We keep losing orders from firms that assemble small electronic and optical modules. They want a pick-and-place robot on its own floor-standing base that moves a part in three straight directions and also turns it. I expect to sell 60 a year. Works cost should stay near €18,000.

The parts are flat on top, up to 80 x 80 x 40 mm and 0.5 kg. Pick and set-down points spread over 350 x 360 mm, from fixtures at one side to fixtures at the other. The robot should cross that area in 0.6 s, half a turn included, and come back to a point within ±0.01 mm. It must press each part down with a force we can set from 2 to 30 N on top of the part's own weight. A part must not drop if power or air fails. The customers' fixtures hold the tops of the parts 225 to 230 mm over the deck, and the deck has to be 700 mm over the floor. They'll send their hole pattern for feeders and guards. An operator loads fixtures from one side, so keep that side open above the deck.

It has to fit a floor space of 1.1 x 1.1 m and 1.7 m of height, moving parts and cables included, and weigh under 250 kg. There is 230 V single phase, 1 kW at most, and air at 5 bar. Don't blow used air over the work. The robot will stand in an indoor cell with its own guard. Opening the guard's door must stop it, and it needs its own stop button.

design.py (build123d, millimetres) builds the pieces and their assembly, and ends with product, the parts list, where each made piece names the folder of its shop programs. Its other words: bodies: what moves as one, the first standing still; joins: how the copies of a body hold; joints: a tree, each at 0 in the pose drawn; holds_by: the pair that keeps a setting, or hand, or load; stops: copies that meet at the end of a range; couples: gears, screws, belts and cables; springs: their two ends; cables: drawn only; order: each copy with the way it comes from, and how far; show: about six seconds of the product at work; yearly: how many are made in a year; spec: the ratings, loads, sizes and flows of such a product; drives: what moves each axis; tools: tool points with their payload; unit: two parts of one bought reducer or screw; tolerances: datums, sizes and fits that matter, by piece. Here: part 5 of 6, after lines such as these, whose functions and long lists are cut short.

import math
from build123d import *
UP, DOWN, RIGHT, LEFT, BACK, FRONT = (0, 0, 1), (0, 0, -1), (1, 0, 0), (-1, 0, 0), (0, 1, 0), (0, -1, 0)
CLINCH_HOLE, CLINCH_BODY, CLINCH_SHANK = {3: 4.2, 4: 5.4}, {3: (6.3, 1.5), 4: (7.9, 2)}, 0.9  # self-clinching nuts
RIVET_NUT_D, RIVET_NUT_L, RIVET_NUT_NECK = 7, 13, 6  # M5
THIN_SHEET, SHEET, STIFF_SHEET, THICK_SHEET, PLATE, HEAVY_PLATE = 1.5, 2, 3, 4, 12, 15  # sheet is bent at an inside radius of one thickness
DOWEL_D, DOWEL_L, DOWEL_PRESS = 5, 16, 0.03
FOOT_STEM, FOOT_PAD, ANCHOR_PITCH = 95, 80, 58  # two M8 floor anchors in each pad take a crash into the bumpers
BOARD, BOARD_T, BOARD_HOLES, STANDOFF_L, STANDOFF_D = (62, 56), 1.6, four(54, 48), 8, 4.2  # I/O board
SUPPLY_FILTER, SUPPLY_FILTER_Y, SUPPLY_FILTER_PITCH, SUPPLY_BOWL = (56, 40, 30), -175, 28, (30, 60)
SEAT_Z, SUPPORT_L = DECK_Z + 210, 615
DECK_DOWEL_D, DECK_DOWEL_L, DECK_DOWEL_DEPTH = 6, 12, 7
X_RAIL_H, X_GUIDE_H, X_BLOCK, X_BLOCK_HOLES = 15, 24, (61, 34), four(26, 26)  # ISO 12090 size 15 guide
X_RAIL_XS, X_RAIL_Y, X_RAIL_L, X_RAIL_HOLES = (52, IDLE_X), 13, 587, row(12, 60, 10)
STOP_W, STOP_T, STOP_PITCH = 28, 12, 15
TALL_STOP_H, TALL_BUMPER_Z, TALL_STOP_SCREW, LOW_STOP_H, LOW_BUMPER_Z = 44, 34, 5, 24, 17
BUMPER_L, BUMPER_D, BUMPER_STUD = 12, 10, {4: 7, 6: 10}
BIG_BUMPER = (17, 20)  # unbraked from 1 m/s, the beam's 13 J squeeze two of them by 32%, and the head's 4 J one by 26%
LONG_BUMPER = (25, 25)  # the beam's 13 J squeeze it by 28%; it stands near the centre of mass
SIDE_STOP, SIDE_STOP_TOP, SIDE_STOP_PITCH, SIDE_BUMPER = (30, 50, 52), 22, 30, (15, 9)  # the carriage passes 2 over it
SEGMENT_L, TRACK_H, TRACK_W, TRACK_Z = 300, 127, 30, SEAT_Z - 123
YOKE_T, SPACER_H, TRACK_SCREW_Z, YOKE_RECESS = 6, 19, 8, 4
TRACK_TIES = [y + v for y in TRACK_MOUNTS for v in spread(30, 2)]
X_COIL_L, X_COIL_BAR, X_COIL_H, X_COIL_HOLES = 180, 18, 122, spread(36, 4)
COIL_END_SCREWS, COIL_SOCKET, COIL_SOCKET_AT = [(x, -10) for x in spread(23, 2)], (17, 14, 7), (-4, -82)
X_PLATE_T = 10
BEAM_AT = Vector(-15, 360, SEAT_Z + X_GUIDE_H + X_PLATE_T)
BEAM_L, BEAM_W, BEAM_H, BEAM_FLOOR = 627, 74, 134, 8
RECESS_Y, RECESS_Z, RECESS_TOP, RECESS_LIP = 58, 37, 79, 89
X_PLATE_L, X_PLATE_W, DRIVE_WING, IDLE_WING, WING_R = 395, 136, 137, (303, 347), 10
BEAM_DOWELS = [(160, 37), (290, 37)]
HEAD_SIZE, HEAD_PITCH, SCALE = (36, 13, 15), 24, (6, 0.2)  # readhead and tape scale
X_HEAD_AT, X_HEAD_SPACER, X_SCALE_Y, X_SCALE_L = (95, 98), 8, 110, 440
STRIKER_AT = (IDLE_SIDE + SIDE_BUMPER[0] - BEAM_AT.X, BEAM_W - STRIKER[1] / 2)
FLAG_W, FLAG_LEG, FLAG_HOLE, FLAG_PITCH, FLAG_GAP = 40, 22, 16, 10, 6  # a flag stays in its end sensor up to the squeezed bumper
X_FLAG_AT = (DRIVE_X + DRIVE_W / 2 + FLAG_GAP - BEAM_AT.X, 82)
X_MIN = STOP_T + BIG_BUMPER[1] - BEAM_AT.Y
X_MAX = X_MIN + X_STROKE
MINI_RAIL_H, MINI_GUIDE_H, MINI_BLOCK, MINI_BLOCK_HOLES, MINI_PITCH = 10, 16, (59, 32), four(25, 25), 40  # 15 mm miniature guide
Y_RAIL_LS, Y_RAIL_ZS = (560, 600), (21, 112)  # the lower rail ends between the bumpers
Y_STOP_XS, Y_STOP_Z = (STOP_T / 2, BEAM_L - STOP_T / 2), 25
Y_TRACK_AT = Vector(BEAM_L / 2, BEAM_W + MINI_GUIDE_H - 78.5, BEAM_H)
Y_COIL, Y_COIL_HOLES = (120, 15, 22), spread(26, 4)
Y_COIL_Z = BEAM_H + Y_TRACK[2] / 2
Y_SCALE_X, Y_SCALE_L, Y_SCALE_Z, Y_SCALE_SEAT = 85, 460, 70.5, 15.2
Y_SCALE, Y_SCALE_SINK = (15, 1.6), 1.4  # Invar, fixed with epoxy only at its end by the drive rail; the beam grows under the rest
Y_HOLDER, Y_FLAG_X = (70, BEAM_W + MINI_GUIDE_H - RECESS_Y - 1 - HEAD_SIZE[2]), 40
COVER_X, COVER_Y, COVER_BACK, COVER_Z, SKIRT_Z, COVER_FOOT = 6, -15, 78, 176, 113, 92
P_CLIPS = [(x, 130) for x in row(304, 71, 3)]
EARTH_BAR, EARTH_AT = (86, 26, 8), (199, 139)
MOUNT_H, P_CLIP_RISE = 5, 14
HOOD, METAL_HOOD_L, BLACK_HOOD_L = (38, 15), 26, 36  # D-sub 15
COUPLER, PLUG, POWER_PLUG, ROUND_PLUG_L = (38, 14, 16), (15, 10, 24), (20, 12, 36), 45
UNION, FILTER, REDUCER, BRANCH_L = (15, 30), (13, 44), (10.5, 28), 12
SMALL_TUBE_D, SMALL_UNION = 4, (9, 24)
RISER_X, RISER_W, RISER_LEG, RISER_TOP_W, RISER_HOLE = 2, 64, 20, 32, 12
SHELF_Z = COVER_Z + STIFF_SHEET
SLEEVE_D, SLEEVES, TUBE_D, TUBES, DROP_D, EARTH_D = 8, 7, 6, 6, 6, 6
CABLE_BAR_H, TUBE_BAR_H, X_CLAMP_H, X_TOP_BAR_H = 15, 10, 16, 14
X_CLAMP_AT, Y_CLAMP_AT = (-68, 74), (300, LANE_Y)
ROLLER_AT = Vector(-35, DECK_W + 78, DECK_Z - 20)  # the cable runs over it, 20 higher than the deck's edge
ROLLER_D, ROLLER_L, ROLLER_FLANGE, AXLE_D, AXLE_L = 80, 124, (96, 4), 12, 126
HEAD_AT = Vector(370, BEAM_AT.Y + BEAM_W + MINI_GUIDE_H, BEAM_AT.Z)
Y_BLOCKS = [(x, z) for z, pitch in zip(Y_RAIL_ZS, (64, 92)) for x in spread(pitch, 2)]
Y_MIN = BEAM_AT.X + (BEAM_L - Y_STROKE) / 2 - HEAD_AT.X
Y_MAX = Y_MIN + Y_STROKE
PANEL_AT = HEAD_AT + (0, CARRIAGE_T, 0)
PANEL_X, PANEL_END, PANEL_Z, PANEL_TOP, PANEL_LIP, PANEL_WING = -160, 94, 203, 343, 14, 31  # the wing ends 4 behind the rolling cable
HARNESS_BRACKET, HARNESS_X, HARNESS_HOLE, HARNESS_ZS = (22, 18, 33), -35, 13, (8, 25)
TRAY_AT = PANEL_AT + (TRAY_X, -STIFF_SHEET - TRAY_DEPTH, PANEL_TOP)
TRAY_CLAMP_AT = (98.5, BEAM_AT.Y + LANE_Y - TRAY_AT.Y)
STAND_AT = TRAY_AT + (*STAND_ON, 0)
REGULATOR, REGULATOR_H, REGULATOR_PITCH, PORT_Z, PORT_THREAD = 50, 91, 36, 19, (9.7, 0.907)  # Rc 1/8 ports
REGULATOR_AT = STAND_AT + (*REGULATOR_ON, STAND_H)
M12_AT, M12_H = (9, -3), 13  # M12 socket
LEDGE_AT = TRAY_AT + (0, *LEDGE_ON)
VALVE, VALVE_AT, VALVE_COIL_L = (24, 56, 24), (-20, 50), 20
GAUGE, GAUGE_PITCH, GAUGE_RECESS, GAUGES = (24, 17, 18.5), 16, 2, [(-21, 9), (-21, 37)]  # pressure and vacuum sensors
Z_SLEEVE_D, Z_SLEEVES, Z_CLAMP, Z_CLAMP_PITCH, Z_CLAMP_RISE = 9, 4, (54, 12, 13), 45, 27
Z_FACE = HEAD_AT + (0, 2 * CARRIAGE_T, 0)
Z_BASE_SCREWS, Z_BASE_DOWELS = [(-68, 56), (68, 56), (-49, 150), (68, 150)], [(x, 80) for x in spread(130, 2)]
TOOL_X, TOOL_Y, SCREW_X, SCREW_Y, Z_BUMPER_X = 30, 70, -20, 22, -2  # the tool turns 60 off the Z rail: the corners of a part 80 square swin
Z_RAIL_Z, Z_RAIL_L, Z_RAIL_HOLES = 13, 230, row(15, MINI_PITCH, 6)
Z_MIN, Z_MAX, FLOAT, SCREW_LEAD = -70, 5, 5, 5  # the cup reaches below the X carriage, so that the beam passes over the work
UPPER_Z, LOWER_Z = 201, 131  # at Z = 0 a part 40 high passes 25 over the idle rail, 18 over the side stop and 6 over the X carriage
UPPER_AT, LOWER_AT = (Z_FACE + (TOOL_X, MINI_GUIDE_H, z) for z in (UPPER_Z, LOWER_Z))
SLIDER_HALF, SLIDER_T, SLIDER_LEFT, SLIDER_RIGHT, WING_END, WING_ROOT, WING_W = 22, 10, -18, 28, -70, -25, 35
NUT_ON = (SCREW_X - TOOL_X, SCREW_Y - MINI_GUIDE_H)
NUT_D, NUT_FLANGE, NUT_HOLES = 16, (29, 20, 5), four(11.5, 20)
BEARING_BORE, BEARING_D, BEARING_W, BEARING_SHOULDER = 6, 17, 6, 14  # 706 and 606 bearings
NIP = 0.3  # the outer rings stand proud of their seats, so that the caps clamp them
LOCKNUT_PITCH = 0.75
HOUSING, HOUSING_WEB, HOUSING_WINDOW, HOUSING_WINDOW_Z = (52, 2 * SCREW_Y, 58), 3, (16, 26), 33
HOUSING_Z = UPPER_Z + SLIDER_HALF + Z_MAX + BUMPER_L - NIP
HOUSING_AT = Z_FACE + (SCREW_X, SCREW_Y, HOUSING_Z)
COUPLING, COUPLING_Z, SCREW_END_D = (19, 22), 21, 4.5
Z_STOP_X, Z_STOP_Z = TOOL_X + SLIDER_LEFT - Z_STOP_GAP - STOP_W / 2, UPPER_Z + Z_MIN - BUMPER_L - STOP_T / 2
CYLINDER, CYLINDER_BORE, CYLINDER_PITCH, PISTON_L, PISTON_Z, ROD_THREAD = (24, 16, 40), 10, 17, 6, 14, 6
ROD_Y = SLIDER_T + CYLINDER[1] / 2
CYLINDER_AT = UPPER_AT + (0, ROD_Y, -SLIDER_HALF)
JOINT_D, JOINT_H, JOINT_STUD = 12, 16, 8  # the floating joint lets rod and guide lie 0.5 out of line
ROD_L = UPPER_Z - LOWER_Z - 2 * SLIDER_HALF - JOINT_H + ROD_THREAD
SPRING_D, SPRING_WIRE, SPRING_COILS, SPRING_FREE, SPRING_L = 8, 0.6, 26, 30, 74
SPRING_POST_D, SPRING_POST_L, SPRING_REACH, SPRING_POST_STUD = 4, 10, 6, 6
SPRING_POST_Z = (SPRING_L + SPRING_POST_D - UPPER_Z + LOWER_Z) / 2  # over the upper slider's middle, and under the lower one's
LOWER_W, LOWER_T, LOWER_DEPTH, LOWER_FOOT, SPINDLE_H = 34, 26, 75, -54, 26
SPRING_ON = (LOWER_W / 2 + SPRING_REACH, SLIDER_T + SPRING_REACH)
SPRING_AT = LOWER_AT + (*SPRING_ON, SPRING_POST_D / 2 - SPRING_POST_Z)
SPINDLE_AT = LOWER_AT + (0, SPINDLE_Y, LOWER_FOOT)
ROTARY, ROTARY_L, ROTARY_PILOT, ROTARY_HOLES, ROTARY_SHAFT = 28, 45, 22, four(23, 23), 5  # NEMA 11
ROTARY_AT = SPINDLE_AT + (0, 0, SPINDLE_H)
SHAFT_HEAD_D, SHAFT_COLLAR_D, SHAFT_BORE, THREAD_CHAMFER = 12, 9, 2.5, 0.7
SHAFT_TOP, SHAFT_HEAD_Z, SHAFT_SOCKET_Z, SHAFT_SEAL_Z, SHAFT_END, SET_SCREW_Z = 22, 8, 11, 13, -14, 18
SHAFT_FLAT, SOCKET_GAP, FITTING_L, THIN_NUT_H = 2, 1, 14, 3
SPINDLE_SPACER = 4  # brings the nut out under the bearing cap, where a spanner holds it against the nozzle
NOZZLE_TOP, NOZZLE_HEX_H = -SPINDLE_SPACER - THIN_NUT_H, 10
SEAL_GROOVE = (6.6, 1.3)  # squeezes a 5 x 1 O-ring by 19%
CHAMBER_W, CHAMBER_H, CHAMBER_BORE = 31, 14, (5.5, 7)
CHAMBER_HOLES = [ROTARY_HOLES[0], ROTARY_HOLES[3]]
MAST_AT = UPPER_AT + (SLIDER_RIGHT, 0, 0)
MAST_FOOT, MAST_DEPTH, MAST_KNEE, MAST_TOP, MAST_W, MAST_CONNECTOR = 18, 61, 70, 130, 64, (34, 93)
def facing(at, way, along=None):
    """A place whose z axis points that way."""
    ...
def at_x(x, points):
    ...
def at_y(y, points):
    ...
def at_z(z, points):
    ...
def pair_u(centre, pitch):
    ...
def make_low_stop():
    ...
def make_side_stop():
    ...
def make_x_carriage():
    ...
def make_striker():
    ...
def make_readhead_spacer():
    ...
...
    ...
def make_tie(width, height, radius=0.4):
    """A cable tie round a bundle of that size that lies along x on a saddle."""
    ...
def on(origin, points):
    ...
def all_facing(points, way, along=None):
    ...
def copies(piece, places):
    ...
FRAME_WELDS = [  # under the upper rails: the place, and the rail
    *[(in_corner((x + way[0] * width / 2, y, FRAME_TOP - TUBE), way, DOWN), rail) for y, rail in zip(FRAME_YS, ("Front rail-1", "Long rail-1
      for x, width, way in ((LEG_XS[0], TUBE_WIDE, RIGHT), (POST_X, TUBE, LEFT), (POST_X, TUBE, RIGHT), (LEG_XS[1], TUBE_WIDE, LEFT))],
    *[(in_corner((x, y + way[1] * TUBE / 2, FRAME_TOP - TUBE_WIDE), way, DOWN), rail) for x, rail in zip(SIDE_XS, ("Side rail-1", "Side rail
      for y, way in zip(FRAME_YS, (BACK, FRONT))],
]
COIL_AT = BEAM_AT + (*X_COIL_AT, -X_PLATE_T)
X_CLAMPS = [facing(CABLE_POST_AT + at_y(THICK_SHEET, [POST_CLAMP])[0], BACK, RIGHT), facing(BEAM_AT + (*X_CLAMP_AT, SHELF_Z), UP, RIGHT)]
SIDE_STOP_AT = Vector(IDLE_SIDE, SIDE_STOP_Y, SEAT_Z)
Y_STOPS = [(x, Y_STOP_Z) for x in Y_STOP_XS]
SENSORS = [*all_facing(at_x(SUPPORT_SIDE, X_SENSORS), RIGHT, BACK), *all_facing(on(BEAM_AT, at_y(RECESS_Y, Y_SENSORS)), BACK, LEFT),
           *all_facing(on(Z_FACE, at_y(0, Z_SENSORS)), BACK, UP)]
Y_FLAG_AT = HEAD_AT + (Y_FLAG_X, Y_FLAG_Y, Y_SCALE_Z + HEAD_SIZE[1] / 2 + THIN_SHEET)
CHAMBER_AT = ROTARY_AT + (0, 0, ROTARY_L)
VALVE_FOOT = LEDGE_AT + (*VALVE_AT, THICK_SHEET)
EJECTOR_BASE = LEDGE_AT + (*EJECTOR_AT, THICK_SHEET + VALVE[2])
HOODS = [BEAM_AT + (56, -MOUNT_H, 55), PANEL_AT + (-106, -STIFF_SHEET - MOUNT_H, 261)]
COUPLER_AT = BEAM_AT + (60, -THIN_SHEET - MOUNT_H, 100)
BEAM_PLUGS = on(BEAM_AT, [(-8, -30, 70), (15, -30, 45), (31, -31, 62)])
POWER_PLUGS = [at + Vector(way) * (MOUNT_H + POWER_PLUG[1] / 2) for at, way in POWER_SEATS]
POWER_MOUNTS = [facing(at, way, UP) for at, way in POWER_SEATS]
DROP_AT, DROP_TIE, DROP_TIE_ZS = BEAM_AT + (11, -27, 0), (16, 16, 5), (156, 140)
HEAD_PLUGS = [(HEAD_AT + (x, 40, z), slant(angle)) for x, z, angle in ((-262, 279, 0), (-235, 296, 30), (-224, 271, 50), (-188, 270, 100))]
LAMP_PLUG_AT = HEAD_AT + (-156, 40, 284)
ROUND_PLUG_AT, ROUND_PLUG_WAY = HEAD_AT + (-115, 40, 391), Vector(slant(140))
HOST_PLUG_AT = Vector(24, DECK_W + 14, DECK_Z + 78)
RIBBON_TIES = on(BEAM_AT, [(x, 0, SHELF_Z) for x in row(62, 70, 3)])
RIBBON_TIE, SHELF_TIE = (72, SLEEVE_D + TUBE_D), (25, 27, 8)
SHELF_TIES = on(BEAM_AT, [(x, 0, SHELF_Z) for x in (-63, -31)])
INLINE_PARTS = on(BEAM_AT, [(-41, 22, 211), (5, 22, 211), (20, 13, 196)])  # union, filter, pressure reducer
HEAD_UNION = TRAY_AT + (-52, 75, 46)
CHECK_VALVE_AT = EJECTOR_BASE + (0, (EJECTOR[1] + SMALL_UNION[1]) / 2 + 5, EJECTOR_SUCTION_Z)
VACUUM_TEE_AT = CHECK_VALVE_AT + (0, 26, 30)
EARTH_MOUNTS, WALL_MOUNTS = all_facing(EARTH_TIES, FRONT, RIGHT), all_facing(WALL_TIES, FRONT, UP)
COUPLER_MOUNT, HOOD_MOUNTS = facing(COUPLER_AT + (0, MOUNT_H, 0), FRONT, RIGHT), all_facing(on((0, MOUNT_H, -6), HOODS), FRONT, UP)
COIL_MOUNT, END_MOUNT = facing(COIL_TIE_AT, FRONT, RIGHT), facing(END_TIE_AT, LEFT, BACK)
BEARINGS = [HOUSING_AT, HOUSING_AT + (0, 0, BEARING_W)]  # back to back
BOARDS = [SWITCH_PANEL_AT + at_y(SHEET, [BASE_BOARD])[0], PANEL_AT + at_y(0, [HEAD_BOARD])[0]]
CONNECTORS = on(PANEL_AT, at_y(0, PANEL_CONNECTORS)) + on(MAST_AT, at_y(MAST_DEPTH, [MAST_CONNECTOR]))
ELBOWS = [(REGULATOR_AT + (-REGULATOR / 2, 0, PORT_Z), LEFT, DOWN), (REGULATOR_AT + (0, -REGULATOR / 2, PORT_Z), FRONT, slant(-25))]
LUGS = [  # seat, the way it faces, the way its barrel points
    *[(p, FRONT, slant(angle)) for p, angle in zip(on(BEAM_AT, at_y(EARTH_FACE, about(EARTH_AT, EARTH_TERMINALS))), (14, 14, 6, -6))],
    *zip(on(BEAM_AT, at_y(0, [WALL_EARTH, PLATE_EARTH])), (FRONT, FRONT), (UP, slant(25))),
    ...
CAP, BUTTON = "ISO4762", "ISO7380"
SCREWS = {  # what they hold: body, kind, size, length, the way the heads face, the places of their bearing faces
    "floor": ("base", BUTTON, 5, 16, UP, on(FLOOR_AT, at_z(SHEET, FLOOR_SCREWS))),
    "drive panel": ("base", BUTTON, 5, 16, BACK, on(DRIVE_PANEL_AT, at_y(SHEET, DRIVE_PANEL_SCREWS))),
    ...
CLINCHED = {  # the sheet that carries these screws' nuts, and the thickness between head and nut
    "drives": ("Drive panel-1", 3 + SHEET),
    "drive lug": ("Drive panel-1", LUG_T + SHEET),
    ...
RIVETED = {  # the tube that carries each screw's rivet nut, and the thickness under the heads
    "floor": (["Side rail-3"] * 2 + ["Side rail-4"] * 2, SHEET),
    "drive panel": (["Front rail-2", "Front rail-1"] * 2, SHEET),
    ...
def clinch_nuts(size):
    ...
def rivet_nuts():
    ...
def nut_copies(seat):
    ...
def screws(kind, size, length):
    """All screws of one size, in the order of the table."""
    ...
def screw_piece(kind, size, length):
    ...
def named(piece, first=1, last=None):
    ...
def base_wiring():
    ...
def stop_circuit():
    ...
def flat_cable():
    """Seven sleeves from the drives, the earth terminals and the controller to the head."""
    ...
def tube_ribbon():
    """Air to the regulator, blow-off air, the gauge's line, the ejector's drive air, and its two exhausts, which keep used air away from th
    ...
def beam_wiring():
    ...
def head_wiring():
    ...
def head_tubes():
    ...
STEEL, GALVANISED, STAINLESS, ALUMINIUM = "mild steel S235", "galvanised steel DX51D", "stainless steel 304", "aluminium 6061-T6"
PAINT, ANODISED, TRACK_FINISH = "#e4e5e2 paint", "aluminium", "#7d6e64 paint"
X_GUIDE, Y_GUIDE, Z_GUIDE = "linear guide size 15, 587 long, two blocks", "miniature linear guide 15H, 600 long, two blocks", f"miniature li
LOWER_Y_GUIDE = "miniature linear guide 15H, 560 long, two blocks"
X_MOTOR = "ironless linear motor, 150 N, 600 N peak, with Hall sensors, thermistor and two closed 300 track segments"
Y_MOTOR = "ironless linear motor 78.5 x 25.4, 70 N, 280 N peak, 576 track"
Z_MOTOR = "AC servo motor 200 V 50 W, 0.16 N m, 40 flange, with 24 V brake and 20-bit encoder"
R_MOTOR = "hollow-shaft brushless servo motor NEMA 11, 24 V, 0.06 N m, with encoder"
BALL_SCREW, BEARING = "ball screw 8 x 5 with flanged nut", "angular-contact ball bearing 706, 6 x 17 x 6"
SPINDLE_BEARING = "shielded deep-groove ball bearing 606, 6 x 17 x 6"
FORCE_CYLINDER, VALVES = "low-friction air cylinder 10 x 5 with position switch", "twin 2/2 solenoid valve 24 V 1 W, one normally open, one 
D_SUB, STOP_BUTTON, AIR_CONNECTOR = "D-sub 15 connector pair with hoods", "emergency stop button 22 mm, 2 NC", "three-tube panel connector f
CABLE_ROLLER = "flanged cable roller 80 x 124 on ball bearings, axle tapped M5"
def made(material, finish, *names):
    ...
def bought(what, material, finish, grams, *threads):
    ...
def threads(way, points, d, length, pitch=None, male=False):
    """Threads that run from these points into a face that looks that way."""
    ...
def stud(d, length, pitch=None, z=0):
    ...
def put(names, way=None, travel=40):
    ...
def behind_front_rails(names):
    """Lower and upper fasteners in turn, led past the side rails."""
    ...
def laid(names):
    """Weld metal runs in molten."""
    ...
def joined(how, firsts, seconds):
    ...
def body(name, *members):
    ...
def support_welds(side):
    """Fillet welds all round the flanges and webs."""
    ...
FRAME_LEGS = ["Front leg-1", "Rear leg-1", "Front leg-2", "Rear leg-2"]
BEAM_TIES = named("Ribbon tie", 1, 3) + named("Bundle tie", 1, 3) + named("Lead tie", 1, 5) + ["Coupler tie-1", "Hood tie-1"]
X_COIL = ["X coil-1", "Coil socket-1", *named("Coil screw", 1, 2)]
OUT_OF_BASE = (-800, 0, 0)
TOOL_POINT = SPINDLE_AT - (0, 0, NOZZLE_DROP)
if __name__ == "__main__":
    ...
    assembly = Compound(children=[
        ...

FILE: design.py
        Pos(SIDE_STOP_AT) * make_side_stop(),  # Side stop-1
        facing(SIDE_STOP_AT + (SIDE_BUMPER[0], -SIDE_STOP[1] / 2, SIDE_BUMPER[1]), FRONT) * make_bumper(*LONG_BUMPER, 6),  # Long bumper-1
        *copies(make_low_stop(), all_facing(on(BEAM_AT, at_y(BEAM_W, Y_STOPS)), BACK, UP)),  # Low stop
        facing(Z_FACE + (Z_STOP_X, 0, Z_STOP_Z), BACK, RIGHT) * make_low_stop(),  # Low stop-3
        facing(BEAM_AT + (STOP_T, BEAM_W + LOW_BUMPER_Z, Y_STOP_Z), RIGHT) * make_bumper(*BIG_BUMPER),  # Bumper-3
        facing(BEAM_AT + (BEAM_L - STOP_T, BEAM_W + LOW_BUMPER_Z, Y_STOP_Z), LEFT) * make_bumper(*BIG_BUMPER),  # Bumper-4
        facing(Z_FACE + (Z_STOP_X, LOW_BUMPER_Z, Z_STOP_Z + STOP_T / 2), UP) * make_bumper(BUMPER_D, BUMPER_L),  # Small bumper-1
        facing(Z_FACE + (Z_BUMPER_X, SCREW_Y, HOUSING_Z + NIP), DOWN) * make_bumper(BUMPER_D, BUMPER_L),  # Small bumper-2
        *copies(make_slot_sensor(), SENSORS),  # Slot sensor

        Pos(BEAM_AT) * make_x_carriage(),  # X carriage-1
        Pos(COIL_AT) * make_x_coil(),  # X coil-1
        Pos(COIL_AT + (*COIL_SOCKET_AT, 0)) * make_coil_socket(),  # Coil socket-1
        *copies(make_cap_screw(3, 8), all_facing(on(COIL_AT, at_y(-X_COIL_L / 2, COIL_END_SCREWS)), FRONT)),  # Coil screw
        Pos(BEAM_AT + (*STRIKER_AT, -X_PLATE_T)) * make_striker(),  # Striker-1
        facing(BEAM_AT + (*X_HEAD_AT, -X_PLATE_T), UP, BACK) * make_readhead_spacer(),  # Readhead spacer-1
        facing(BEAM_AT + (*X_HEAD_AT, -X_PLATE_T - X_HEAD_SPACER), UP, BACK) * make_readhead(),  # Readhead-1
        Pos(BEAM_AT + (*X_FLAG_AT, -X_PLATE_T)) * make_flag(),  # Flag-1
        Pos(BEAM_AT) * make_beam(),  # Beam-1
        *copies(make_dowel(), on(BEAM_AT, at_z(1 - X_PLATE_T, BEAM_DOWELS))),  # Dowel
        facing(BEAM_AT + ((BEAM_L - Y_RAIL_LS[0]) / 2, BEAM_W, Y_RAIL_ZS[0]), BACK, RIGHT) * make_y_rail(Y_RAIL_LS[0]),  # Lower Y rail-1
        facing(BEAM_AT + ((BEAM_L - Y_RAIL_LS[1]) / 2, BEAM_W, Y_RAIL_ZS[1]), BACK, RIGHT) * make_y_rail(Y_RAIL_LS[1]),  # Y rail-1
        *copies(make_mini_block(), all_facing(on(HEAD_AT, at_y(-MINI_GUIDE_H, Y_BLOCKS[:2])), BACK, RIGHT)),  # Lower Y block
        *copies(make_mini_block(), all_facing(on(HEAD_AT, at_y(-MINI_GUIDE_H, Y_BLOCKS[2:])), BACK, RIGHT)),  # Y block
        Pos(BEAM_AT + Y_TRACK_AT) * make_y_track(),  # Y track-1
        facing(BEAM_AT + (Y_SCALE_X, RECESS_Y - Y_SCALE_SINK, Y_SCALE_Z), BACK, RIGHT) * make_scale(Y_SCALE_L, Y_SCALE),  # Y scale-1
        Pos(BEAM_AT + (RISER_X, 0, BEAM_H)) * make_riser(),  # Riser-1
        facing(BEAM_AT + (BEAM_L - RISER_X, RISER_W, BEAM_H), UP, LEFT) * make_riser(),  # Riser-2
        Pos(BEAM_AT) * make_cover(),  # Cover-1
        Pos(BEAM_AT + (0, 0, COVER_Z)) * make_cable_shelf(),  # Cable shelf-1
        *copies(make_x_cable_clamp(), [X_CLAMPS[0] * Pos(0, 0, X_TOP_BAR_H), X_CLAMPS[1]]),  # X cable clamp
        *copies(make_x_top_bar(), [X_CLAMPS[0], X_CLAMPS[1] * Pos(0, 0, X_CLAMP_H)]),  # X top bar
        *copies(make_cable_bar(), all_facing([BEAM_AT + (*Y_CLAMP_AT, SHELF_Z), TRAY_AT + (*TRAY_CLAMP_AT, TUBE_BAR_H)], UP, BACK)),  # Cable bar
        *copies(make_tube_bar(), all_facing([BEAM_AT + (*Y_CLAMP_AT, SHELF_Z + CABLE_BAR_H), TRAY_AT + (*TRAY_CLAMP_AT, 0)], UP, BACK)),  # Tube bar
        facing(BEAM_AT + at_y(COVER_Y, [EARTH_AT])[0], FRONT, RIGHT) * make_earth_bar(),  # Earth bar-1

        *copies(make_ring_lug(), [facing(*lug) for lug in LUGS]),  # Ring lug
        *copies(make_p_clip(), [facing(p, FRONT, way) for p, way in zip(on(BEAM_AT, at_y(COVER_Y, P_CLIPS)), (RIGHT, RIGHT, UP))]),  # P clip
        *copies(make_metal_hood(), all_facing(HOODS, FRONT, RIGHT)),  # Hooded socket
        *copies(make_black_hood(), all_facing(HOODS, FRONT, RIGHT)),  # Hooded plug
        facing(COUPLER_AT, FRONT, RIGHT) * make_encoder_coupler(),  # Encoder coupler-1
        *copies(make_wire_plug(), BEAM_PLUGS + [facing(p, way, Vector(BACK).cross(Vector(way))) for p, way in HEAD_PLUGS]),  # Wire plug
        facing(LAMP_PLUG_AT, RIGHT, DOWN) * make_wire_plug(),  # Lamp plug-1
        *copies(make_power_plug(), POWER_PLUGS),  # Power plug
        Pos(HOST_PLUG_AT) * make_wire_plug((14, 10, 40)),  # Host plug-1
        *copies(make_tie_mount(), RIBBON_TIES + EARTH_MOUNTS + WALL_MOUNTS + [COUPLER_MOUNT] + HOOD_MOUNTS + SHELF_TIES + [COIL_MOUNT, END_MOUNT] + POWER_MOUNTS),  # Tie mount
        *copies(make_tie(*POWER_PLUG[:2]), POWER_MOUNTS),  # Plug tie
        *copies(make_tie(*DROP_TIE), [facing(DROP_AT + (-1.5, MOUNT_H - 1 + DROP_TIE[1] / 2, z), FRONT, UP) for z in DROP_TIE_ZS]),  # Drop tie
        COIL_MOUNT * make_tie(19, 6.5),  # Coil tie-1
        *copies(make_tie(*RIBBON_TIE), on((0, RIBBON_TIE[0] / 2 - 5.5, 0), RIBBON_TIES)),  # Ribbon tie
        *copies(make_tie(*SHELF_TIE), SHELF_TIES),  # Shelf tie
        *copies(make_tie(2 * EARTH_D, 2 * EARTH_D), EARTH_MOUNTS),  # Bundle tie
        *copies(make_tie(10, 5), WALL_MOUNTS + [END_MOUNT]),  # Lead tie
        COUPLER_MOUNT * make_tie(*COUPLER[1:]),  # Coupler tie-1
        *copies(make_tie(*HOOD), HOOD_MOUNTS),  # Hood tie
        facing(INLINE_PARTS[0], RIGHT) * make_inline_part(*UNION),  # Tube union-1
        facing(INLINE_PARTS[1], RIGHT) * make_inline_part(*FILTER),  # Air filter-1
        facing(INLINE_PARTS[2], RIGHT) * make_inline_part(*REDUCER),  # Pressure reducer-1

        Pos(HEAD_AT) * make_y_carriage(),  # Y carriage-1
        Pos(HEAD_AT + (0, 0, Y_COIL_Z)) * make_y_coil(),  # Y coil-1
        Pos(HEAD_AT + (0, 0, Y_SCALE_Z)) * make_readhead_holder(),  # Readhead holder-1
        facing(HEAD_AT + (0, -Y_HOLDER[1], Y_SCALE_Z), BACK, RIGHT) * make_readhead(),  # Readhead-2
        facing(Y_FLAG_AT, UP, BACK) * make_flag(),  # Flag-2
        *copies(make_dowel(), all_facing(on(HEAD_AT, at_y(1, Z_BASE_DOWELS)), BACK)),  # Dowel
        Pos(PANEL_AT) * make_z_base(),  # Z base-1
        facing(Z_FACE + (TOOL_X, 0, Z_RAIL_Z), BACK, UP) * make_z_rail(),  # Z rail-1
        *copies(make_mini_block(), [facing(Z_FACE + (TOOL_X, 0, z), BACK, UP) for z in (UPPER_Z, LOWER_Z)]),  # Z block
        Pos(HOUSING_AT) * make_screw_housing(),  # Screw housing-1
        *copies(make_ring(12.1, BEARING_D, BEARING_W), BEARINGS),  # Bearing outer ring
        *copies(make_inner_ring(), BEARINGS),  # Bearing inner ring
        *copies(make_bearing_cap(), [HOUSING_AT, SPINDLE_AT]),  # Bearing cap
        Pos(HOUSING_AT + (0, 0, 2 * BEARING_W)) * make_nut(6, 10, THIN_NUT_H),  # Locknut-1
        Pos(SPINDLE_AT) * make_ring(12.1, BEARING_D, BEARING_W),  # Spindle outer ring-1
        Pos(SPINDLE_AT) * make_inner_ring(),  # Spindle inner ring-1
        facing(SPINDLE_AT, DOWN) * make_ring(BEARING_BORE + 0.1, SHAFT_COLLAR_D, SPINDLE_SPACER),  # Spindle spacer-1
        Pos(SPINDLE_AT + (0, 0, NOZZLE_TOP)) * make_nut(6, 10, THIN_NUT_H),  # Spindle nut-1
        Pos(HOUSING_AT) * make_ball_screw(),  # Ball screw-1
        Pos(HOUSING_AT + (0, 0, COUPLING_Z)) * make_coupling(),  # Coupling-1
        Pos(HOUSING_AT + (0, 0, HOUSING[2])) * make_z_motor(),  # Z motor-1
        Pos(HOUSING_AT + (0, 0, HOUSING[2])) * make_z_motor_shaft(),  # Z motor shaft-1
        Pos(UPPER_AT) * make_upper_slider(),  # Upper slider-1
        Pos(UPPER_AT + (*NUT_ON, SLIDER_HALF)) * make_ball_nut(),  # Ball nut-1
        facing(UPPER_AT + (WING_END, FLAG_GAP - MINI_GUIDE_H, SLIDER_HALF / 2), RIGHT, BACK) * make_flag(),  # Flag-3
        Pos(MAST_AT) * make_cable_mast(),  # Cable mast-1
        Pos(MAST_AT + (0, MAST_DEPTH, 0)) * make_mast_plate(),  # Mast plate-1
        Pos(CYLINDER_AT) * make_cylinder(),  # Force cylinder-1
        Pos(CYLINDER_AT) * make_piston_rod(),  # Piston rod-1
        Pos(LOWER_AT + (0, ROD_Y, SLIDER_HALF + JOINT_H)) * make_nut(4, 7, 2),  # Rod nut-1
        Pos(LOWER_AT + (0, ROD_Y, SLIDER_HALF)) * make_floating_joint(),  # Floating joint-1
        facing(UPPER_AT + (SPRING_ON[0], SLIDER_T, SPRING_POST_Z), BACK, UP) * make_spring_post(),  # Spring post-1
        facing(LOWER_AT + (LOWER_W / 2, SPRING_ON[1], -SPRING_POST_Z), RIGHT, UP) * make_spring_post(),  # Spring post-2
        Pos(SPRING_AT) * make_balance_spring(),  # Balance spring-1
        Pos(LOWER_AT) * make_lower_slider(),  # Lower slider-1
        Pos(ROTARY_AT) * make_rotary_motor(),  # Rotary motor-1
        Pos(ROTARY_AT) * make_rotary_shaft(),  # Rotary motor shaft-1
        Pos(SPINDLE_AT) * make_tool_shaft(),  # Tool shaft-1
        facing(SPINDLE_AT + (0, SHAFT_FLAT + 3, SET_SCREW_Z), BACK) * make_set_screw(),  # Set screw-1
        Pos(SPINDLE_AT + (0, 0, SHAFT_SEAL_Z + SEAL_GROOVE[1] / 2)) * make_o_ring(5),  # Shaft seal-1
        Pos(SPINDLE_AT) * make_nozzle(),  # Nozzle-1
        Pos(CHAMBER_AT) * make_vacuum_chamber(),  # Vacuum chamber-1
        Pos(CHAMBER_AT + (0, 0, SEAL_GROOVE[1] / 2)) * make_o_ring(5),  # Chamber seal-1
        Pos(CHAMBER_AT + (0, 0, CHAMBER_H)) * make_straight_fitting(),  # Vacuum fitting-1

        Pos(PANEL_AT) * make_head_panel(),  # Head panel-1
        Pos(PANEL_AT + (HARNESS_X, -STIFF_SHEET, PANEL_Z)) * make_harness_bracket(),  # Harness bracket-1
        *copies(make_ring(3, STANDOFF_D, STANDOFF_L), [facing(at + p, FRONT) for at in BOARDS for p in at_y(0, BOARD_HOLES)]),  # Standoff
        *copies(make_io_board(), all_facing(on((0, -STANDOFF_L, 0), BOARDS), FRONT, RIGHT)),  # IO board
        *copies(make_panel_connector(), [facing(p, way, RIGHT) for p, way in zip(CONNECTORS, (BACK, BACK, FRONT))]),  # Panel connector
        *copies(make_z_cable_clamp(), [facing(p + (0, 0, Z_CLAMP_RISE), way, RIGHT) for p, way in zip(CONNECTORS[1:], (BACK, FRONT))]),  # Z cable clamp
        Pos(TRAY_AT) * make_head_tray(),  # Head tray-1
        Pos(STAND_AT) * make_regulator_stand(),  # Regulator stand-1
        Pos(REGULATOR_AT) * make_regulator(),  # Regulator-1
        Pos(REGULATOR_AT + (*M12_AT, REGULATOR_H)) * make_regulator_plug(),  # Regulator plug-1
        *copies(make_elbow(), [facing(*elbow) for elbow in ELBOWS]),  # Elbow
        facing(REGULATOR_AT + (0, REGULATOR / 2 + MOUNT_H - 2, 6), FRONT, UP) * make_tie(REGULATOR, REGULATOR - 2),  # Regulator tie-1
        facing(HEAD_UNION, RIGHT, BACK) * make_branch_union(UNION, TUBE_D, RIGHT, FRONT),  # Branch union-1
        facing(VACUUM_TEE_AT, RIGHT, DOWN) * make_branch_union(SMALL_UNION, SMALL_TUBE_D, RIGHT),  # Vacuum tee-1
        facing(CHECK_VALVE_AT, BACK) * make_inline_part(*SMALL_UNION, SMALL_TUBE_D),  # Check valve-1
        Pos(LEDGE_AT) * make_valve_bracket(),  # Valve bracket-1
        Pos(VALVE_FOOT) * make_valve_block(),  # Valve block-1
        Pos(VALVE_FOOT - (0, (VALVE[1] + VALVE_COIL_L) / 2, 0)) * make_valve_solenoids(),  # Valve solenoids-1
        Pos(EJECTOR_BASE) * make_ejector(),  # Ejector-1
        *copies(make_pressure_sensor(), on(LEDGE_AT, at_z(0, GAUGES))),  # Pressure sensor
        facing(ROUND_PLUG_AT, ROUND_PLUG_WAY) * make_round_plug(),  # Round plug-1

        *clinch_nuts(3),  # Clinch nut M3
        *clinch_nuts(4),  # Clinch nut M4
        *rivet_nuts(),  # Rivet nut
        *screws(CAP, 2.5, 16),  # Cap screw M2.5x16
        *screws(CAP, 2.5, 25),  # Cap screw M2.5x25
        *screws(CAP, 3, 8),  # Cap screw M3x8
        *screws(CAP, 3, 10),  # Cap screw M3x10
        *screws(CAP, 3, 12),  # Cap screw M3x12
        *screws(CAP, 3, 20),  # Cap screw M3x20
        *screws(CAP, 3, 25),  # Cap screw M3x25
        *screws(CAP, 3, 30),  # Cap screw M3x30
        *screws(CAP, 4, 8),  # Cap screw M4x8
        *screws(CAP, 4, 10),  # Cap screw M4x10
        *screws(CAP, 4, 12),  # Cap screw M4x12
        *screws(CAP, 4, 16),  # Cap screw M4x16
        *screws(CAP, 4, 20),  # Cap screw M4x20
        *screws(CAP, 4, 25),  # Cap screw M4x25
        *screws(CAP, 4, 30),  # Cap screw M4x30
        *screws(CAP, 4, 35),  # Cap screw M4x35
        *screws(CAP, 4, 40),  # Cap screw M4x40
        *screws(CAP, 4, 45),  # Cap screw M4x45
        *screws(CAP, 5, 12),  # Cap screw M5x12
        *screws(CAP, 5, 35),  # Cap screw M5x35
        *screws(CAP, 5, 45),  # Cap screw M5x45
        *screws(CAP, 6, 20),  # Cap screw M6x20
        *screws(CAP, 6, 35),  # Cap screw M6x35
        *screws(CAP, 8, 25),  # Cap screw M8x25
        *screws(CAP, 8, 40),  # Cap screw M8x40
        *screws(BUTTON, 3, 6),  # Button screw M3x6
        *screws(BUTTON, 3, 10),  # Button screw M3x10
        *screws(BUTTON, 4, 6),  # Button screw M4x6
        *screws(BUTTON, 4, 8),  # Button screw M4x8
        *screws(BUTTON, 4, 10),  # Button screw M4x10
        *screws(BUTTON, 4, 12),  # Button screw M4x12
        *screws(BUTTON, 5, 16),  # Button screw M5x16
    ])

product = {
    "name": "4-axis linear rotary module",
    "yearly": 60,
    "pieces": {
        **made(STEEL, PAINT, "Deck", "Front leg", "Rear leg", "Front rail", "Long rail", "Side rail", "Cross rail", "Post", "Leg plate",
               "Drive foot", "Drive flange", "Drive web", "Drive support", "Idle foot", "Idle flange", "Idle web", "Idle support"),
        **made(GALVANISED, "zinc steel", "Floor", "Drive panel", "Switch panel", "Inlet plate"),
        **made(STEEL, "#66676a paint", "Blanking plate"),
        **made(STEEL, "black paint", "Roller fork"),
        **made("spring steel", "steel", "Balance spring"),
        **made("aluminium 6063-T6", ANODISED, "Beam"),
        **made(ALUMINIUM, ANODISED, "Tall stop", "Low stop", "Side stop", "X carriage", "Striker", "Readhead spacer", "X cable clamp", "X top bar", "Cable bar", "Tube bar", "Z cable clamp",
               "Y carriage", "Readhead holder", "Z base", "Screw housing", "Upper slider", "Lower slider", "Vacuum chamber", "Cable mast"),
        **made(STAINLESS, "stainless steel", "Flag", "Bearing cap", "Riser", "Cover", "Cable shelf", "Cable post", "Mast plate", "Head panel", "Harness bracket", "Head tray", "Regulator stand", "Valve bracket"),
        **made("stainless steel 303", "stainless steel", "Tool shaft"),
        **made("brass C360", "brass", "Earth bar"),
        **made("FR4", "black plastic", "IO board"),

        **{screw_piece(*screw[1:4]): {"bought": "{} M{}x{}".format(*screw[1:4]), "finish": PAINT if seat == "feet" else "nickel"} for seat, screw in SCREWS.items()},
        "Foot washer": {"bought": "ISO7089 M8", "finish": PAINT},
        "Foot nut": {"bought": "ISO4032 M16"},
        "Locknut": {"bought": f"ISO4035 M6x{LOCKNUT_PITCH}"},
        "Spindle nut": {"bought": "ISO4035 M6"},
        **{f"Clinch nut M{size}": {"bought": f"CLINCH M{size}"} for size in CLINCH_HOLE},  # the hardened grade, for stainless sheet
        "Rivet nut": bought("knurled rivet nut M5, small head", "steel", "zinc steel", 2, threads(UP, [(0, 0, -RIVET_NUT_NECK)], 5, RIVET_NUT_L - RIVET_NUT_NECK)),
        **{name: bought("MAG filler wire G3Si1, laid as a fillet weld and painted with its weldment", STEEL, PAINT, grams)
           for name, grams in (("Frame weld", 3), ("Drive flange weld", 5), ("Idle flange weld", 3), ("Drive web weld", 22), ("Idle web weld", 34))},
        "Rod nut": {"bought": "ISO4035 M4"},
        "Set screw": {"bought": "ISO4026 M3x3"},
        "Dowel": {"bought": f"ISO2338 {DOWEL_D}x{DOWEL_L}"},
        "Deck dowel": {"bought": f"ISO2338 {DECK_DOWEL_D}x{DECK_DOWEL_L}"},
        "Standoff": {"bought": f"STANDOFF M3x{STANDOFF_L}"},
        "Shaft seal": {"bought": "ORING 5x1"},
        "Chamber seal": {"bought": "ORING 5x1"},
        "End collar": bought("spacer sleeve 4.3 x 8 x 9", "steel", "stainless steel", 3),
        "Spindle spacer": bought("ground spacer sleeve 6.1 x 9 x 4", "steel", "steel", 1),
        "Spring post": bought("spring post M3 with eye, 4 x 10", "steel", "stainless steel", 1.5, stud(3, SPRING_POST_STUD)),
        "Levelling foot": bought("bolt-down levelling foot M16, 80 pad with rubber sole and two anchor holes", "steel", "zinc steel", 490, stud(16, FOOT_STEM - 28, z=FOOT_STEM)),
        "Bumper": bought("urethane bumper 17 x 20, 90 Shore A, with M4 stud", "rubber", "#c99a1e plastic", 5, stud(4, BUMPER_STUD[4])),
        "Long bumper": bought("urethane bumper 25 x 25, 90 Shore A, with M6 stud", "rubber", "#c99a1e plastic", 18, stud(6, BUMPER_STUD[6])),
        "Small bumper": bought("urethane bumper 10 x 12, 90 Shore A, with M4 stud", "rubber", "#c99a1e plastic", 2, stud(4, BUMPER_STUD[4])),
        "Cable roller": bought(CABLE_ROLLER, "PA6", "black plastic", 330),
        "Roller axle": bought(CABLE_ROLLER, "steel", "zinc steel", 150, *[threads(way, [Vector(way) * (AXLE_L / 2)], 5, 10) for way in (UP, DOWN)]),

        "X rail": bought(X_GUIDE, "steel", "blackened steel", 850),
        "X block": bought(X_GUIDE, "steel", "blackened steel", 140, threads(UP, at_z(X_GUIDE_H, X_BLOCK_HOLES), 4, 6)),
        "Y rail": bought(Y_GUIDE, "steel", "steel", 630),
        "Y block": bought(Y_GUIDE, "steel", "steel", 92, threads(UP, at_z(MINI_GUIDE_H, MINI_BLOCK_HOLES), 3, 4.5)),
        "Lower Y rail": bought(LOWER_Y_GUIDE, "steel", "steel", 590),
        "Lower Y block": bought(LOWER_Y_GUIDE, "steel", "steel", 92, threads(UP, at_z(MINI_GUIDE_H, MINI_BLOCK_HOLES), 3, 4.5)),
        "Z rail": bought(Z_GUIDE, "steel", "steel", 242),
        "Z block": bought(Z_GUIDE, "steel", "steel", 92, threads(UP, at_z(MINI_GUIDE_H, MINI_BLOCK_HOLES), 3, 4.5)),
        "X track": bought(X_MOTOR, "steel", TRACK_FINISH, 6250, threads(RIGHT, on((TRACK_W, 0, 0), track_holes(TRACK_TIES)), 5, TRACK_W - YOKE_RECESS)),
        "Track screw": bought(X_MOTOR, "steel", "nickel", 5, stud(5, 25)),
        "X coil": bought(X_MOTOR, "epoxy", "black plastic", 850, threads(UP, [(0, y, 0) for y in X_COIL_HOLES], 4, 8), threads(FRONT, at_y(-X_COIL_L / 2, COIL_END_SCREWS), 3, 10)),
        "Coil socket": bought(X_MOTOR, "PA6", "white plastic", 2),
        "Coil screw": bought(X_MOTOR, "steel", "nickel", 1, stud(3, 8)),
        "Y track": bought(Y_MOTOR, "steel", TRACK_FINISH, 4900),
        "Y coil": bought(Y_MOTOR, "epoxy", "black plastic", 260, threads(BACK, [(x, 0, 0) for x in Y_COIL_HOLES], 4, 8)),
        "X scale": bought("self-adhesive steel tape scale, 20 micron pitch, 440 long", "steel", "brass", 4),
        "Y scale": bought("Invar strip scale 15 x 1.6, 20 micron pitch, 460 long, on elastic adhesive film", "steel", "steel", 89),
        "Readhead": bought("optical encoder readhead 5 V, 0.5 micron", "zinc", "black paint", 12, threads(UP, at_z(0, pair_u((0, 0), HEAD_PITCH)), 3, 9)),
        "Slot sensor": bought("slot photo sensor 24 V, 5 mm gap", "PBT", "black plastic", 3),
        "Z motor": bought(Z_MOTOR, "aluminium", "black paint", 480),
        "Z motor shaft": bought(Z_MOTOR, "steel", "steel", 70),
        "Coupling": bought("clamp-hub disc coupling 19 x 22, bores 4.5 and 8", "aluminium", "aluminium", 13),
        "Ball screw": bought(BALL_SCREW, "steel", "steel", 52, stud(6, COUPLING_Z - 2 - 2 * BEARING_W + 1, LOCKNUT_PITCH, z=COUPLING_Z - 2)),
        "Ball nut": bought(BALL_SCREW, "steel", "steel", 42, threads(UP, at_z(NUT_FLANGE[2], NUT_HOLES), 3, NUT_FLANGE[2])),
        "Bearing outer ring": bought(BEARING, "steel", "steel", 4),
        "Bearing inner ring": bought(BEARING, "steel", "steel", 2),
        "Spindle outer ring": bought(SPINDLE_BEARING, "steel", "steel", 4),
        "Spindle inner ring": bought(SPINDLE_BEARING, "steel", "steel", 2),
        "Force cylinder": bought(FORCE_CYLINDER, "aluminium", "aluminium", 40),
        "Piston rod": bought(FORCE_CYLINDER, "steel", "steel", 8, stud(4, ROD_THREAD + 4, z=ROD_THREAD + 4 - ROD_L)),
        "Floating joint": bought("floating joint M4 for a piston rod", "steel", "nickel", 10, stud(4, JOINT_STUD), threads(UP, [(0, 0, JOINT_H)], 4, ROD_THREAD + 1)),
        "Rotary motor": bought(R_MOTOR, "steel", "black paint", 130, threads(DOWN, at_z(0, ROTARY_HOLES), 2.5, 5), threads(UP, at_z(ROTARY_L, CHAMBER_HOLES), 2.5, 6)),
        "Rotary motor shaft": bought(R_MOTOR, "steel", "steel", 25),
        "Nozzle": bought("flat NBR suction cup 35 on a holder with female M6", "brass", "black rubber", 16, threads(UP, [(0, 0, NOZZLE_TOP)], 6, 8)),  # on thread sealant; it jams the spindle nut

        "Regulator": bought("electro-pneumatic regulator 24 V 3 W, 0 to 10 V, 0.5 MPa", "aluminium", "#cfcfcc paint", 250,
                            threads(DOWN, at_z(0, pair_u((0, 0), REGULATOR_PITCH)), 4, 8), threads(UP, [(*M12_AT, REGULATOR_H + M12_H - 3)], 12, 10, 1, male=True),
                            threads(LEFT, [(-REGULATOR / 2, 0, PORT_Z)], PORT_THREAD[0], 8, PORT_THREAD[1]), threads(FRONT, [(0, -REGULATOR / 2, PORT_Z)], PORT_THREAD[0], 8, PORT_THREAD[1])),
        "Regulator plug": bought("M12 angled plug, 4 pins", "PVC", "#a9aaac plastic", 14, threads(DOWN, [(0, 0, 2)], 12, 9, 1)),
        "Elbow": bought("push-in elbow R1/8 for 6 mm tube", "PBT", "black plastic", 10, stud(PORT_THREAD[0], 6, PORT_THREAD[1])),
        "Vacuum fitting": bought("push-in fitting M5 for 4 mm tube", "brass", "nickel", 3, stud(5, 4)),
        # the next six are gripped by the cut ends of their tubes, which are drawn running through them
        "Tube union": bought("push-in union for 6 mm tube", "PBT", "black plastic", 6),
        "Branch union": bought("push-in union for 6 mm tube with two 4 mm branches", "PBT", "black plastic", 9),
        "Air filter": bought("in-line fine air filter for 6 mm tube", "PC", "#86bde6 plastic", 8),
        "Pressure reducer": bought("in-line pressure reducer for 6 mm tube, set to 0.01 MPa", "brass", "nickel", 12),
        "Check valve": bought("in-line vacuum check valve for 4 mm tube", "PBT", "black plastic", 3),
        "Vacuum tee": bought("push-in tee for 4 mm tube", "PBT", "black plastic", 3),
        "Supply filter": bought("air filter 5 micron with bowl and three outlets for 6 mm tube", "aluminium", "#c9c9c6 paint", 160, threads(RIGHT, at_x(0, pair_u((0, 0), SUPPLY_FILTER_PITCH)), 4, 8)),
        "Pressure gauge": bought("panel pressure gauge 0 to 1 MPa for 6 mm tube", "steel", "stainless steel", 70, stud(22, 12, 1)),
        "Valve block": bought(VALVES, "PBT", "#dedcd2 plastic", 50),
        "Valve solenoids": bought(VALVES, "PBT", "black plastic", 30),
        "Ejector": bought("vacuum ejector with filter", "PBT", "#c9c9c6 plastic", 45),
        "Pressure sensor": bought("pressure and vacuum sensor 24 V", "PBT", "black plastic", 14),
        "Air connector": bought(AIR_CONNECTOR, "PBT", "#c9c9c6 plastic", 60, stud(36, 14, 1.5)),
        "Air connector nut": bought("panel nut M36x1.5", "brass", "nickel", 22, threads(DOWN, [(0, 0, 0)], 36, 6, 1.5)),

        "Servo drive": bought("servo drive 230 V 400 W, 2.8 A, 9.3 A peak, with safe torque off and dynamic braking", "ABS", "#3a3c40 plastic", 1000),
        "Z drive": bought("servo drive 230 V 50 W, 0.7 A, 2.1 A peak, with safe torque off and brake output", "ABS", "#3a3c40 plastic", 750),
        "Rotary drive": bought("low-voltage servo drive 24 V DC, 1 A, 2 A peak, with safe torque off", "ABS", "#3a3c40 plastic", 280),
        "Breaker": bought("circuit breaker 230 V 10 A, 2 poles, DIN rail", "PA6", "#b9b8b0 plastic", 330),
        "Power supply": bought("power supply 230 V to 24 V 120 W, DIN rail", "aluminium", "aluminium", 550),
        "Safety relay": bought("two-channel safety relay 24 V for stop button and guard, with monitored reset, feedback loop and four safe contacts, DIN rail", "PA6", "#d9b918 plastic", 320),
        "Controller": bought("four-axis motion controller 24 V, DIN rail", "ABS", "#3a3c40 plastic", 380),
        "Contactor": bought("contactor 230 V 9 A with 24 V coil and mirror contact, DIN rail", "PA6", "#4a4c4f plastic", 340),
        "Terminal block": bought("mains and earth terminal strip, DIN rail", "PA6", "#8d8f90 plastic", 160),
        "DIN rail": bought("DIN rail 35 x 7.5, 290 long", "steel", "zinc steel", 100),
        "Wiring duct": bought("self-adhesive slotted wiring duct 25 x 55", "PVC", "#8d8f8c plastic", 70),
        "Mains inlet": bought("IEC C14 inlet with line filter and fuse 230 V 10 A, snap-in", "PA6", "black plastic", 50),
        "Stop button": bought(STOP_BUTTON, "PA6", "#c0281e plastic", 50, stud(22, 12, 1)),
        "Reset button": bought("push button 22 mm, 1 NO, 24 V", "PA6", "#2f7fd0 plastic", 30, stud(22, 12, 1)),
        "Guard socket": bought("keyed panel socket, 8 ways, for a 22 mm hole", "PA6", "black plastic", 25, stud(22, 12, 1)),
        "Button nut": bought("panel nut M22x1", "brass", "nickel", 10, threads(DOWN, [(0, 0, 0)], 22, 5, 1)),
        "Fan": bought("fan 120 x 38, 24 V 5 W", "PBT", "black plastic", 260),
        "Fan guard": bought("fan guard 120", "ABS", "black plastic", 45),
        "Grommet": bought("snap bushing for a 56 hole", "rubber", "black rubber", 30),
        "Panel connector": bought("keyed snap-in panel connector, 36 ways", "PA6", "#e8e6dc plastic", 14),
        "Hooded socket": bought(D_SUB, "zinc", "nickel", 35),
        "Hooded plug": bought(D_SUB, "ABS", "black plastic", 20),
        "Encoder coupler": bought("shielded in-line encoder connector", "zinc", "nickel", 30),
        "Wire plug": bought("keyed wire-to-wire signal plug and socket", "PA6", "white plastic", 4),
        "Lamp plug": bought("keyed wire-to-wire signal plug, 2 ways", "PA6", "black plastic", 4),
        "Power plug": bought("finger-proof latching motor plug and socket 600 V 10 A, 3 poles and leading earth", "PA6", "white plastic", 12),
        "Host plug": bought("keyed plug, 20 ways", "PBT", "#a9aaac plastic", 8),
        "Round plug": bought("keyed round in-line plug and socket", "PA6", "black plastic", 25),
        "Ring lug": bought("insulated ring terminal M4", "copper", "#e6e6e6 plastic", 1),
        "P clip": bought("nylon P clip", "PA6", "#dddcd4 plastic", 0.5),
        "Tie mount": bought("self-adhesive cable tie mount", "PA6", "#e8e6dc plastic", 0.6),
        **{name: bought(f"cable tie 3.6 x {length}", "PA6", "black plastic", 1)
           for name, length in (("Ribbon tie", 200), ("Shelf tie", 140), ("Coil tie", 100), ("Bundle tie", 100), ("Lead tie", 80), ("Plug tie", 120), ("Drop tie", 100),
                                ("Coupler tie", 120), ("Hood tie", 150), ("Regulator tie", 250))},
    },

    "bodies": {
        "base": ["Deck-1"],
        "roller": ["Cable roller-1"],
        "beam": body("beam", "Beam-1", "X carriage-1", named("X block", 1, 4), X_COIL, "Striker-1", "Readhead spacer-1", "Readhead-1", "Flag-1", named("Dowel", 1, 2),
                     "Lower Y rail-1", "Y rail-1", "Y track-1", "Y scale-1", named("Low stop", 1, 2), named("Bumper", 3, 4), named("Slot sensor", 4, 6),
                     named("Riser", 1, 2), "Cover-1", "Cable shelf-1", "X cable clamp-2", "X top bar-2", "Cable bar-1", "Tube bar-1", "Earth bar-1", named("Ring lug", 1, 6), named("P clip", 1, 3),
                     "Hooded socket-1", "Hooded plug-1", "Encoder coupler-1", named("Wire plug", 1, 3), named("Tie mount", 1, 13), BEAM_TIES,
                     "Power plug-1", named("Tie mount", 18, 19), "Lead tie-6", "Plug tie-1", named("Drop tie", 1, 2),
                     named("Tie mount", 15, 16), named("Shelf tie", 1, 2), "Tube union-1", "Air filter-1", "Pressure reducer-1"),
        "head": body("head", "Y carriage-1", named("Lower Y block", 1, 2), named("Y block", 1, 2), "Y coil-1", "Readhead holder-1", "Readhead-2", "Flag-2", named("Dowel", 3, 4),
                     "Z base-1", "Z rail-1", "Screw housing-1", named("Bearing outer ring", 1, 2), "Bearing cap-1", "Z motor-1", "Low stop-3", named("Small bumper", 1, 2),
                     named("Slot sensor", 7, 8), "Head panel-1", "Harness bracket-1", named("Standoff", 5, 8), "IO board-2", named("Panel connector", 1, 2), "Z cable clamp-1",
                     "Head tray-1", "Cable bar-2", "Tube bar-2", "Regulator stand-1", "Regulator-1", "Regulator plug-1", named("Elbow", 1, 2), "Regulator tie-1", "Branch union-1",
                     "Valve bracket-1", "Valve block-1", "Valve solenoids-1", "Ejector-1", named("Pressure sensor", 1, 2), "Round plug-1", named("Wire plug", 4, 7), "Tie mount-17", "Coil tie-1",
                     "Hooded socket-2", "Hooded plug-2", "Tie mount-14", "Hood tie-2", named("Ring lug", 7, 8), named("Ring lug", 13, 15),
                     "Power plug-2", "Tie mount-20", "Plug tie-2", "Lamp plug-1", "Check valve-1", "Vacuum tee-1"),
        "screw": ["Ball screw-1", "Coupling-1", "Z motor shaft-1", *named("Bearing inner ring", 1, 2), "Locknut-1"],
        "slider": body("slider", "Upper slider-1", "Z block-1", "Ball nut-1", "Flag-3", "Cable mast-1", "Mast plate-1", "Panel connector-3", "Z cable clamp-2", "Force cylinder-1",
                       "Spring post-1", "Balance spring-1"),
        "floater": body("floater", "Lower slider-1", "Z block-2", "Piston rod-1", "Rod nut-1", "Rotary motor-1", "Spindle outer ring-1", "Bearing cap-2",
                        "Vacuum chamber-1", "Chamber seal-1", "Vacuum fitting-1", "Floating joint-1", "Spring post-2"),
        "tool": ["Tool shaft-1", "Rotary motor shaft-1", "Set screw-1", "Shaft seal-1", "Spindle inner ring-1", "Spindle spacer-1", "Spindle nut-1", "Nozzle-1"],
    },
    "joins": [
        # MAG welds, ground flush on the outside of the frame
        *joined("weld", FRAME_LEGS + ["Front rail-1", "Long rail-1", "Side rail-1", "Side rail-2", "Cross rail-1"], ["Deck-1"]),
        *[[f"{rail}-{k}", other, "weld"] for rail, leg, post in (("Front rail", "Front leg", "Post-1"), ("Long rail", "Rear leg", "Post-2")) for k in (1, 2) for other in (*named(leg, 1, 2), post)],
        *[[f"Side rail-{k + 1}", f"{leg}-{k % 2 + 1}", "weld"] for k in range(4) for leg in ("Front leg", "Rear leg")],
        *joined("weld", named("Side rail", 1, 2), ["Cross rail-1"]),
        *joined("weld", named("Leg plate", 1, 4), FRAME_LEGS),
        *joined("weld", named("Frame weld", 1, len(FRAME_WELDS)), [rail for _, rail in FRAME_WELDS]),
        *support_welds("Drive"), *support_welds("Idle"),
        ["X scale-1", "Drive support-1", "glue"], ["Y scale-1", "Beam-1", "glue"], ["Wiring duct-1", "Switch panel-1", "glue"],
        *joined("snap", ["Breaker-1", "Power supply-1", "Safety relay-1", "Controller-1"], ["DIN rail-1"]),
        *joined("snap", ["Contactor-1", "Contactor-2", "Terminal block-1"], ["DIN rail-2"]),
        ["Mains inlet-1", "Inlet plate-1", "snap"], ["Grommet-1", "Deck-1", "snap"],
        *joined("snap", named("Panel connector", 1, 3), ["Head panel-1", "Head panel-1", "Mast plate-1"]),
        *joined("press", named("Standoff", 1, 8), ["Switch panel-1"] * 4 + ["Head panel-1"] * 4),
        *joined("press", named("Dowel", 1, 4) + named("Deck dowel", 1, 5), ["X carriage-1"] * 2 + ["Y carriage-1"] * 2 + ["Deck-1"] * 5),
        *joined("clamp", ["Ball screw-1", "Z motor shaft-1"], ["Coupling-1"]),
        *[join for seat, (sheet, _) in CLINCHED.items() for join in joined("press", nut_copies(seat), [sheet])],
        *[join for seat, (tubes, _) in RIVETED.items() for join in joined("crimp", nut_copies(seat), tubes)],  # set by pulling, like blind rivets
        *joined("glue", named("Tie mount", 1, 17), ["Cable shelf-1"] * 3 + ["Cover-1"] * 3 + ["Beam-1"] * 5 + ["Cover-1", "Beam-1", "Head panel-1"] + ["Cable shelf-1"] * 2 + ["Head panel-1"]),
        *joined("glue", named("Tie mount", 18, 20), ["Beam-1", "Beam-1", "Head panel-1"]),
        *joined("linked", BEAM_TIES + ["Hood tie-2", *named("Shelf tie", 1, 2), "Coil tie-1", "Lead tie-6", *named("Plug tie", 1, 2)], named("Tie mount", 1, 20)),
        *joined("tie", named("Plug tie", 1, 2), named("Power plug", 1, 2)),
        *joined("tie", ["Coupler tie-1", "Hood tie-1", "Hood tie-2", "Regulator tie-1"], ["Encoder coupler-1", "Hooded plug-1", "Hooded plug-2", "Regulator-1"]),
    ],
    "joints": [
        {"name": "X", "type": "slide", "on": "base", "moves": "beam", "at": [X_RAIL_XS[0], BEAM_AT.Y + X_PLATE_W / 2, SEAT_Z + X_RAIL_H / 2], "axis": BACK, "range": [X_MIN, X_MAX]},
        {"name": "Y", "type": "slide", "on": "beam", "moves": "head", "at": HEAD_AT + (0, MINI_RAIL_H / 2 - MINI_GUIDE_H, Y_RAIL_ZS[1]), "axis": RIGHT, "range": [Y_MIN, Y_MAX]},
        {"name": "Z", "type": "slide", "on": "head", "moves": "slider", "at": Z_FACE + (TOOL_X, MINI_RAIL_H / 2, UPPER_Z), "axis": UP, "range": [Z_MIN, Z_MAX]},
        {"name": "Z screw", "type": "hinge", "on": "head", "moves": "screw", "at": HOUSING_AT, "axis": UP},
        # the tool yields against the regulated air in the cylinder when it lands
        {"name": "touch", "type": "slide", "on": "slider", "moves": "floater", "at": CYLINDER_AT, "axis": UP, "range": [0, FLOAT], "holds_by": "load"},
        {"name": "R", "type": "hinge", "on": "floater", "moves": "tool", "at": SPINDLE_AT, "axis": UP, "range": [-180, 180]},
        {"name": "cable roller", "type": "hinge", "on": "base", "moves": "roller", "at": ROLLER_AT, "axis": RIGHT},  # the X cable turns it
    ],
    "stops": [
        {"joint": "X", "at": X_MIN, "between": ["X carriage-1", "Bumper-1"]}, {"joint": "X", "at": X_MAX, "between": ["Striker-1", "Long bumper-1"]},
        {"joint": "Y", "at": Y_MIN, "between": ["Y carriage-1", "Bumper-3"]}, {"joint": "Y", "at": Y_MAX, "between": ["Y carriage-1", "Bumper-4"]},
        {"joint": "Z", "at": Z_MIN, "between": ["Upper slider-1", "Small bumper-1"]}, {"joint": "Z", "at": Z_MAX, "between": ["Upper slider-1", "Small bumper-2"]},
        *[{"joint": "touch", "at": end, "between": ["Piston rod-1", "Force cylinder-1"]} for end in (0, FLOAT)],
    ],
    "springs": [{"copy": "Balance spring-1", "from": ["floater", SPRING_AT], "to": ["slider", SPRING_AT + (0, 0, SPRING_L)]}],
    "couples": [{"follows": "Z screw", "drive": "Z", "ratio": -360 / SCREW_LEAD, "between": ["Ball screw-1", "Ball nut-1"], "unit": True}],
    "drives": [
        {"joint": "X", "by": ["X track-2", "X coil-1"], "rated": 150, "peak": 600, "speed": 1000, "brake": False},
        {"joint": "Y", "by": ["Y track-1", "Y coil-1"], "rated": 70, "peak": 280, "speed": 1000, "brake": False},
        {"joint": "Z", "by": ["Z motor-1", "Z motor shaft-1"], "rated": 150, "peak": 450, "speed": 250, "brake": True},  # 0.16 N m and 3000 rpm on a lead of 5
        {"joint": "R", "by": ["Rotary motor-1", "Rotary motor shaft-1"], "rated": 0.06, "peak": 0.1, "speed": 1080, "brake": False},
    ],
    # Parts up to 80 x 80 x 40 are carried at Z = 0 over the whole reach, and are taken from fixtures that hold their tops 225 to 230 over the deck.
    # The fixtures stand on either side of the idle support; the controller lifts the tool before it crosses that support and its side stop.
    # Past an end sensor X and Y run at 250 mm/s at most: a drive that passes one faster brakes at peak force, and stands before the bumper.
    # The axes are open: the robot runs only inside a machine's guard, whose door switch closes the circuit through the guard socket.
    "tools": [{"on": "Nozzle-1", "at": TOOL_POINT, "payload_kg": 0.5}],
    # 230 V AC, 10 A: inlet with filter and fuse - breaker - two contactors in series - terminal strip - X, Y and Z drives; breaker - 24 V supply.
    # 24 V DC, 5 A: supply - safety relay and controller; controller - both I/O boards - fan, valves, sensors and regulator.
    # Switched 24 V, 2 A: safety relay - rotary drive; safety relay - stop cable - safe torque off of all four drives, and the Z brake.
    # The bus cable carries 24 V to the drives' logic. 5 V for each encoder comes from its drive.
    # Stop button, and the guard's door switch and stop buttons by the guard socket (two channels each) - safety relay - both contactor coils and the switched 24 V:
    # the drives lose torque and supply and short X and Y to a stop, the Z brake closes, the controller is told, and vacuum stays on.
    # The relay closes again only by the reset button, and only if the mirror contacts of both contactors show that they have opened.
    # X drive: coil (2.3 A, 9.2 A peak), Hall sensors with thermistor, and readhead, by three of the sleeves that drop down the beam's end.
    # Y drive: coil (1.6 A, 6.4 A peak) by the first sleeve of the flat cable, readhead by the fifth and the hooded plug on the head.
    # Z drive: motor (0.6 A, 2 A peak) and brake (24 V, 0.25 A) by the sixth sleeve, encoder by the seventh.
    # Rotary drive, 24 V: motor (0.7 A, limited to 1.2 A peak) and encoder by the third sleeve, the spare coil and the Z loop.
    # Both coils have power plugs of their own; the panel connectors and the small plugs carry 24 V at most.
    # Controller: X sensors and fan through the base's I/O board; Y sensors by three dropping sleeves; the head's I/O board, the Z sensors, the
    # vacuum sensor and the regulator by the fourth sleeve. That board switches both valves and reads the contact switch and the pressure sensor.
    # Earth: inlet - terminal strip - deck, inlet plate and both panels; strip - three green leads - earth bar - beam and X carriage;
    # strip - second sleeve, 4 mm2, with no plug - head panel - head tray and Z base. Each mains-fed motor also has an earth core.
    # Air, 0.5 MPa: connector - supply filter - three lines. Force: fine filter - regulator - branch union - cylinder, pressure sensor and gauge.
    # Vacuum: normally open valve - ejector, which draws through the check valve - tee - chamber - both shafts - cup; the part stays on if air or power fails.
    # Blow-off: reducer, 0.01 MPa - normally shut valve - its gallery with the vacuum sensor - the same tee.
    # Plugs on drives, boards and motors, and the wires that fan out of a sleeve, are not drawn: each cable ends at its socket
    "cables": base_wiring() + stop_circuit() + flat_cable() + tube_ribbon() + beam_wiring() + head_wiring() + head_tubes(),
    "order": [
        put("Deck-1"), put(FRAME_LEGS, DOWN), put(["Front rail-1", "Long rail-1", "Side rail-1", "Side rail-2"], DOWN, 700), put("Cross rail-1", DOWN, 700),
        put(named("Post", 1, 2), DOWN, 600), put(["Front rail-2", "Long rail-2", "Side rail-3", "Side rail-4"], DOWN, 100), put(named("Leg plate", 1, 4), DOWN),
        laid(named("Frame weld", 1, len(FRAME_WELDS))),
        put(named("Foot nut", 1, 4), DOWN), put(named("Levelling foot", 1, 4), DOWN, 70),
        *[{"put": nut_copies(seat), "path": [Vector(SCREWS[seat][4]) * 20, side]} for seat, side in (("floor", OUT_OF_BASE), ("switch panel", OUT_OF_BASE), ("inlet plate", (20, 0, 0)))],
        *behind_front_rails(nut_copies("drive panel")), put(nut_copies("roller fork") + nut_copies("cable post"), BACK),
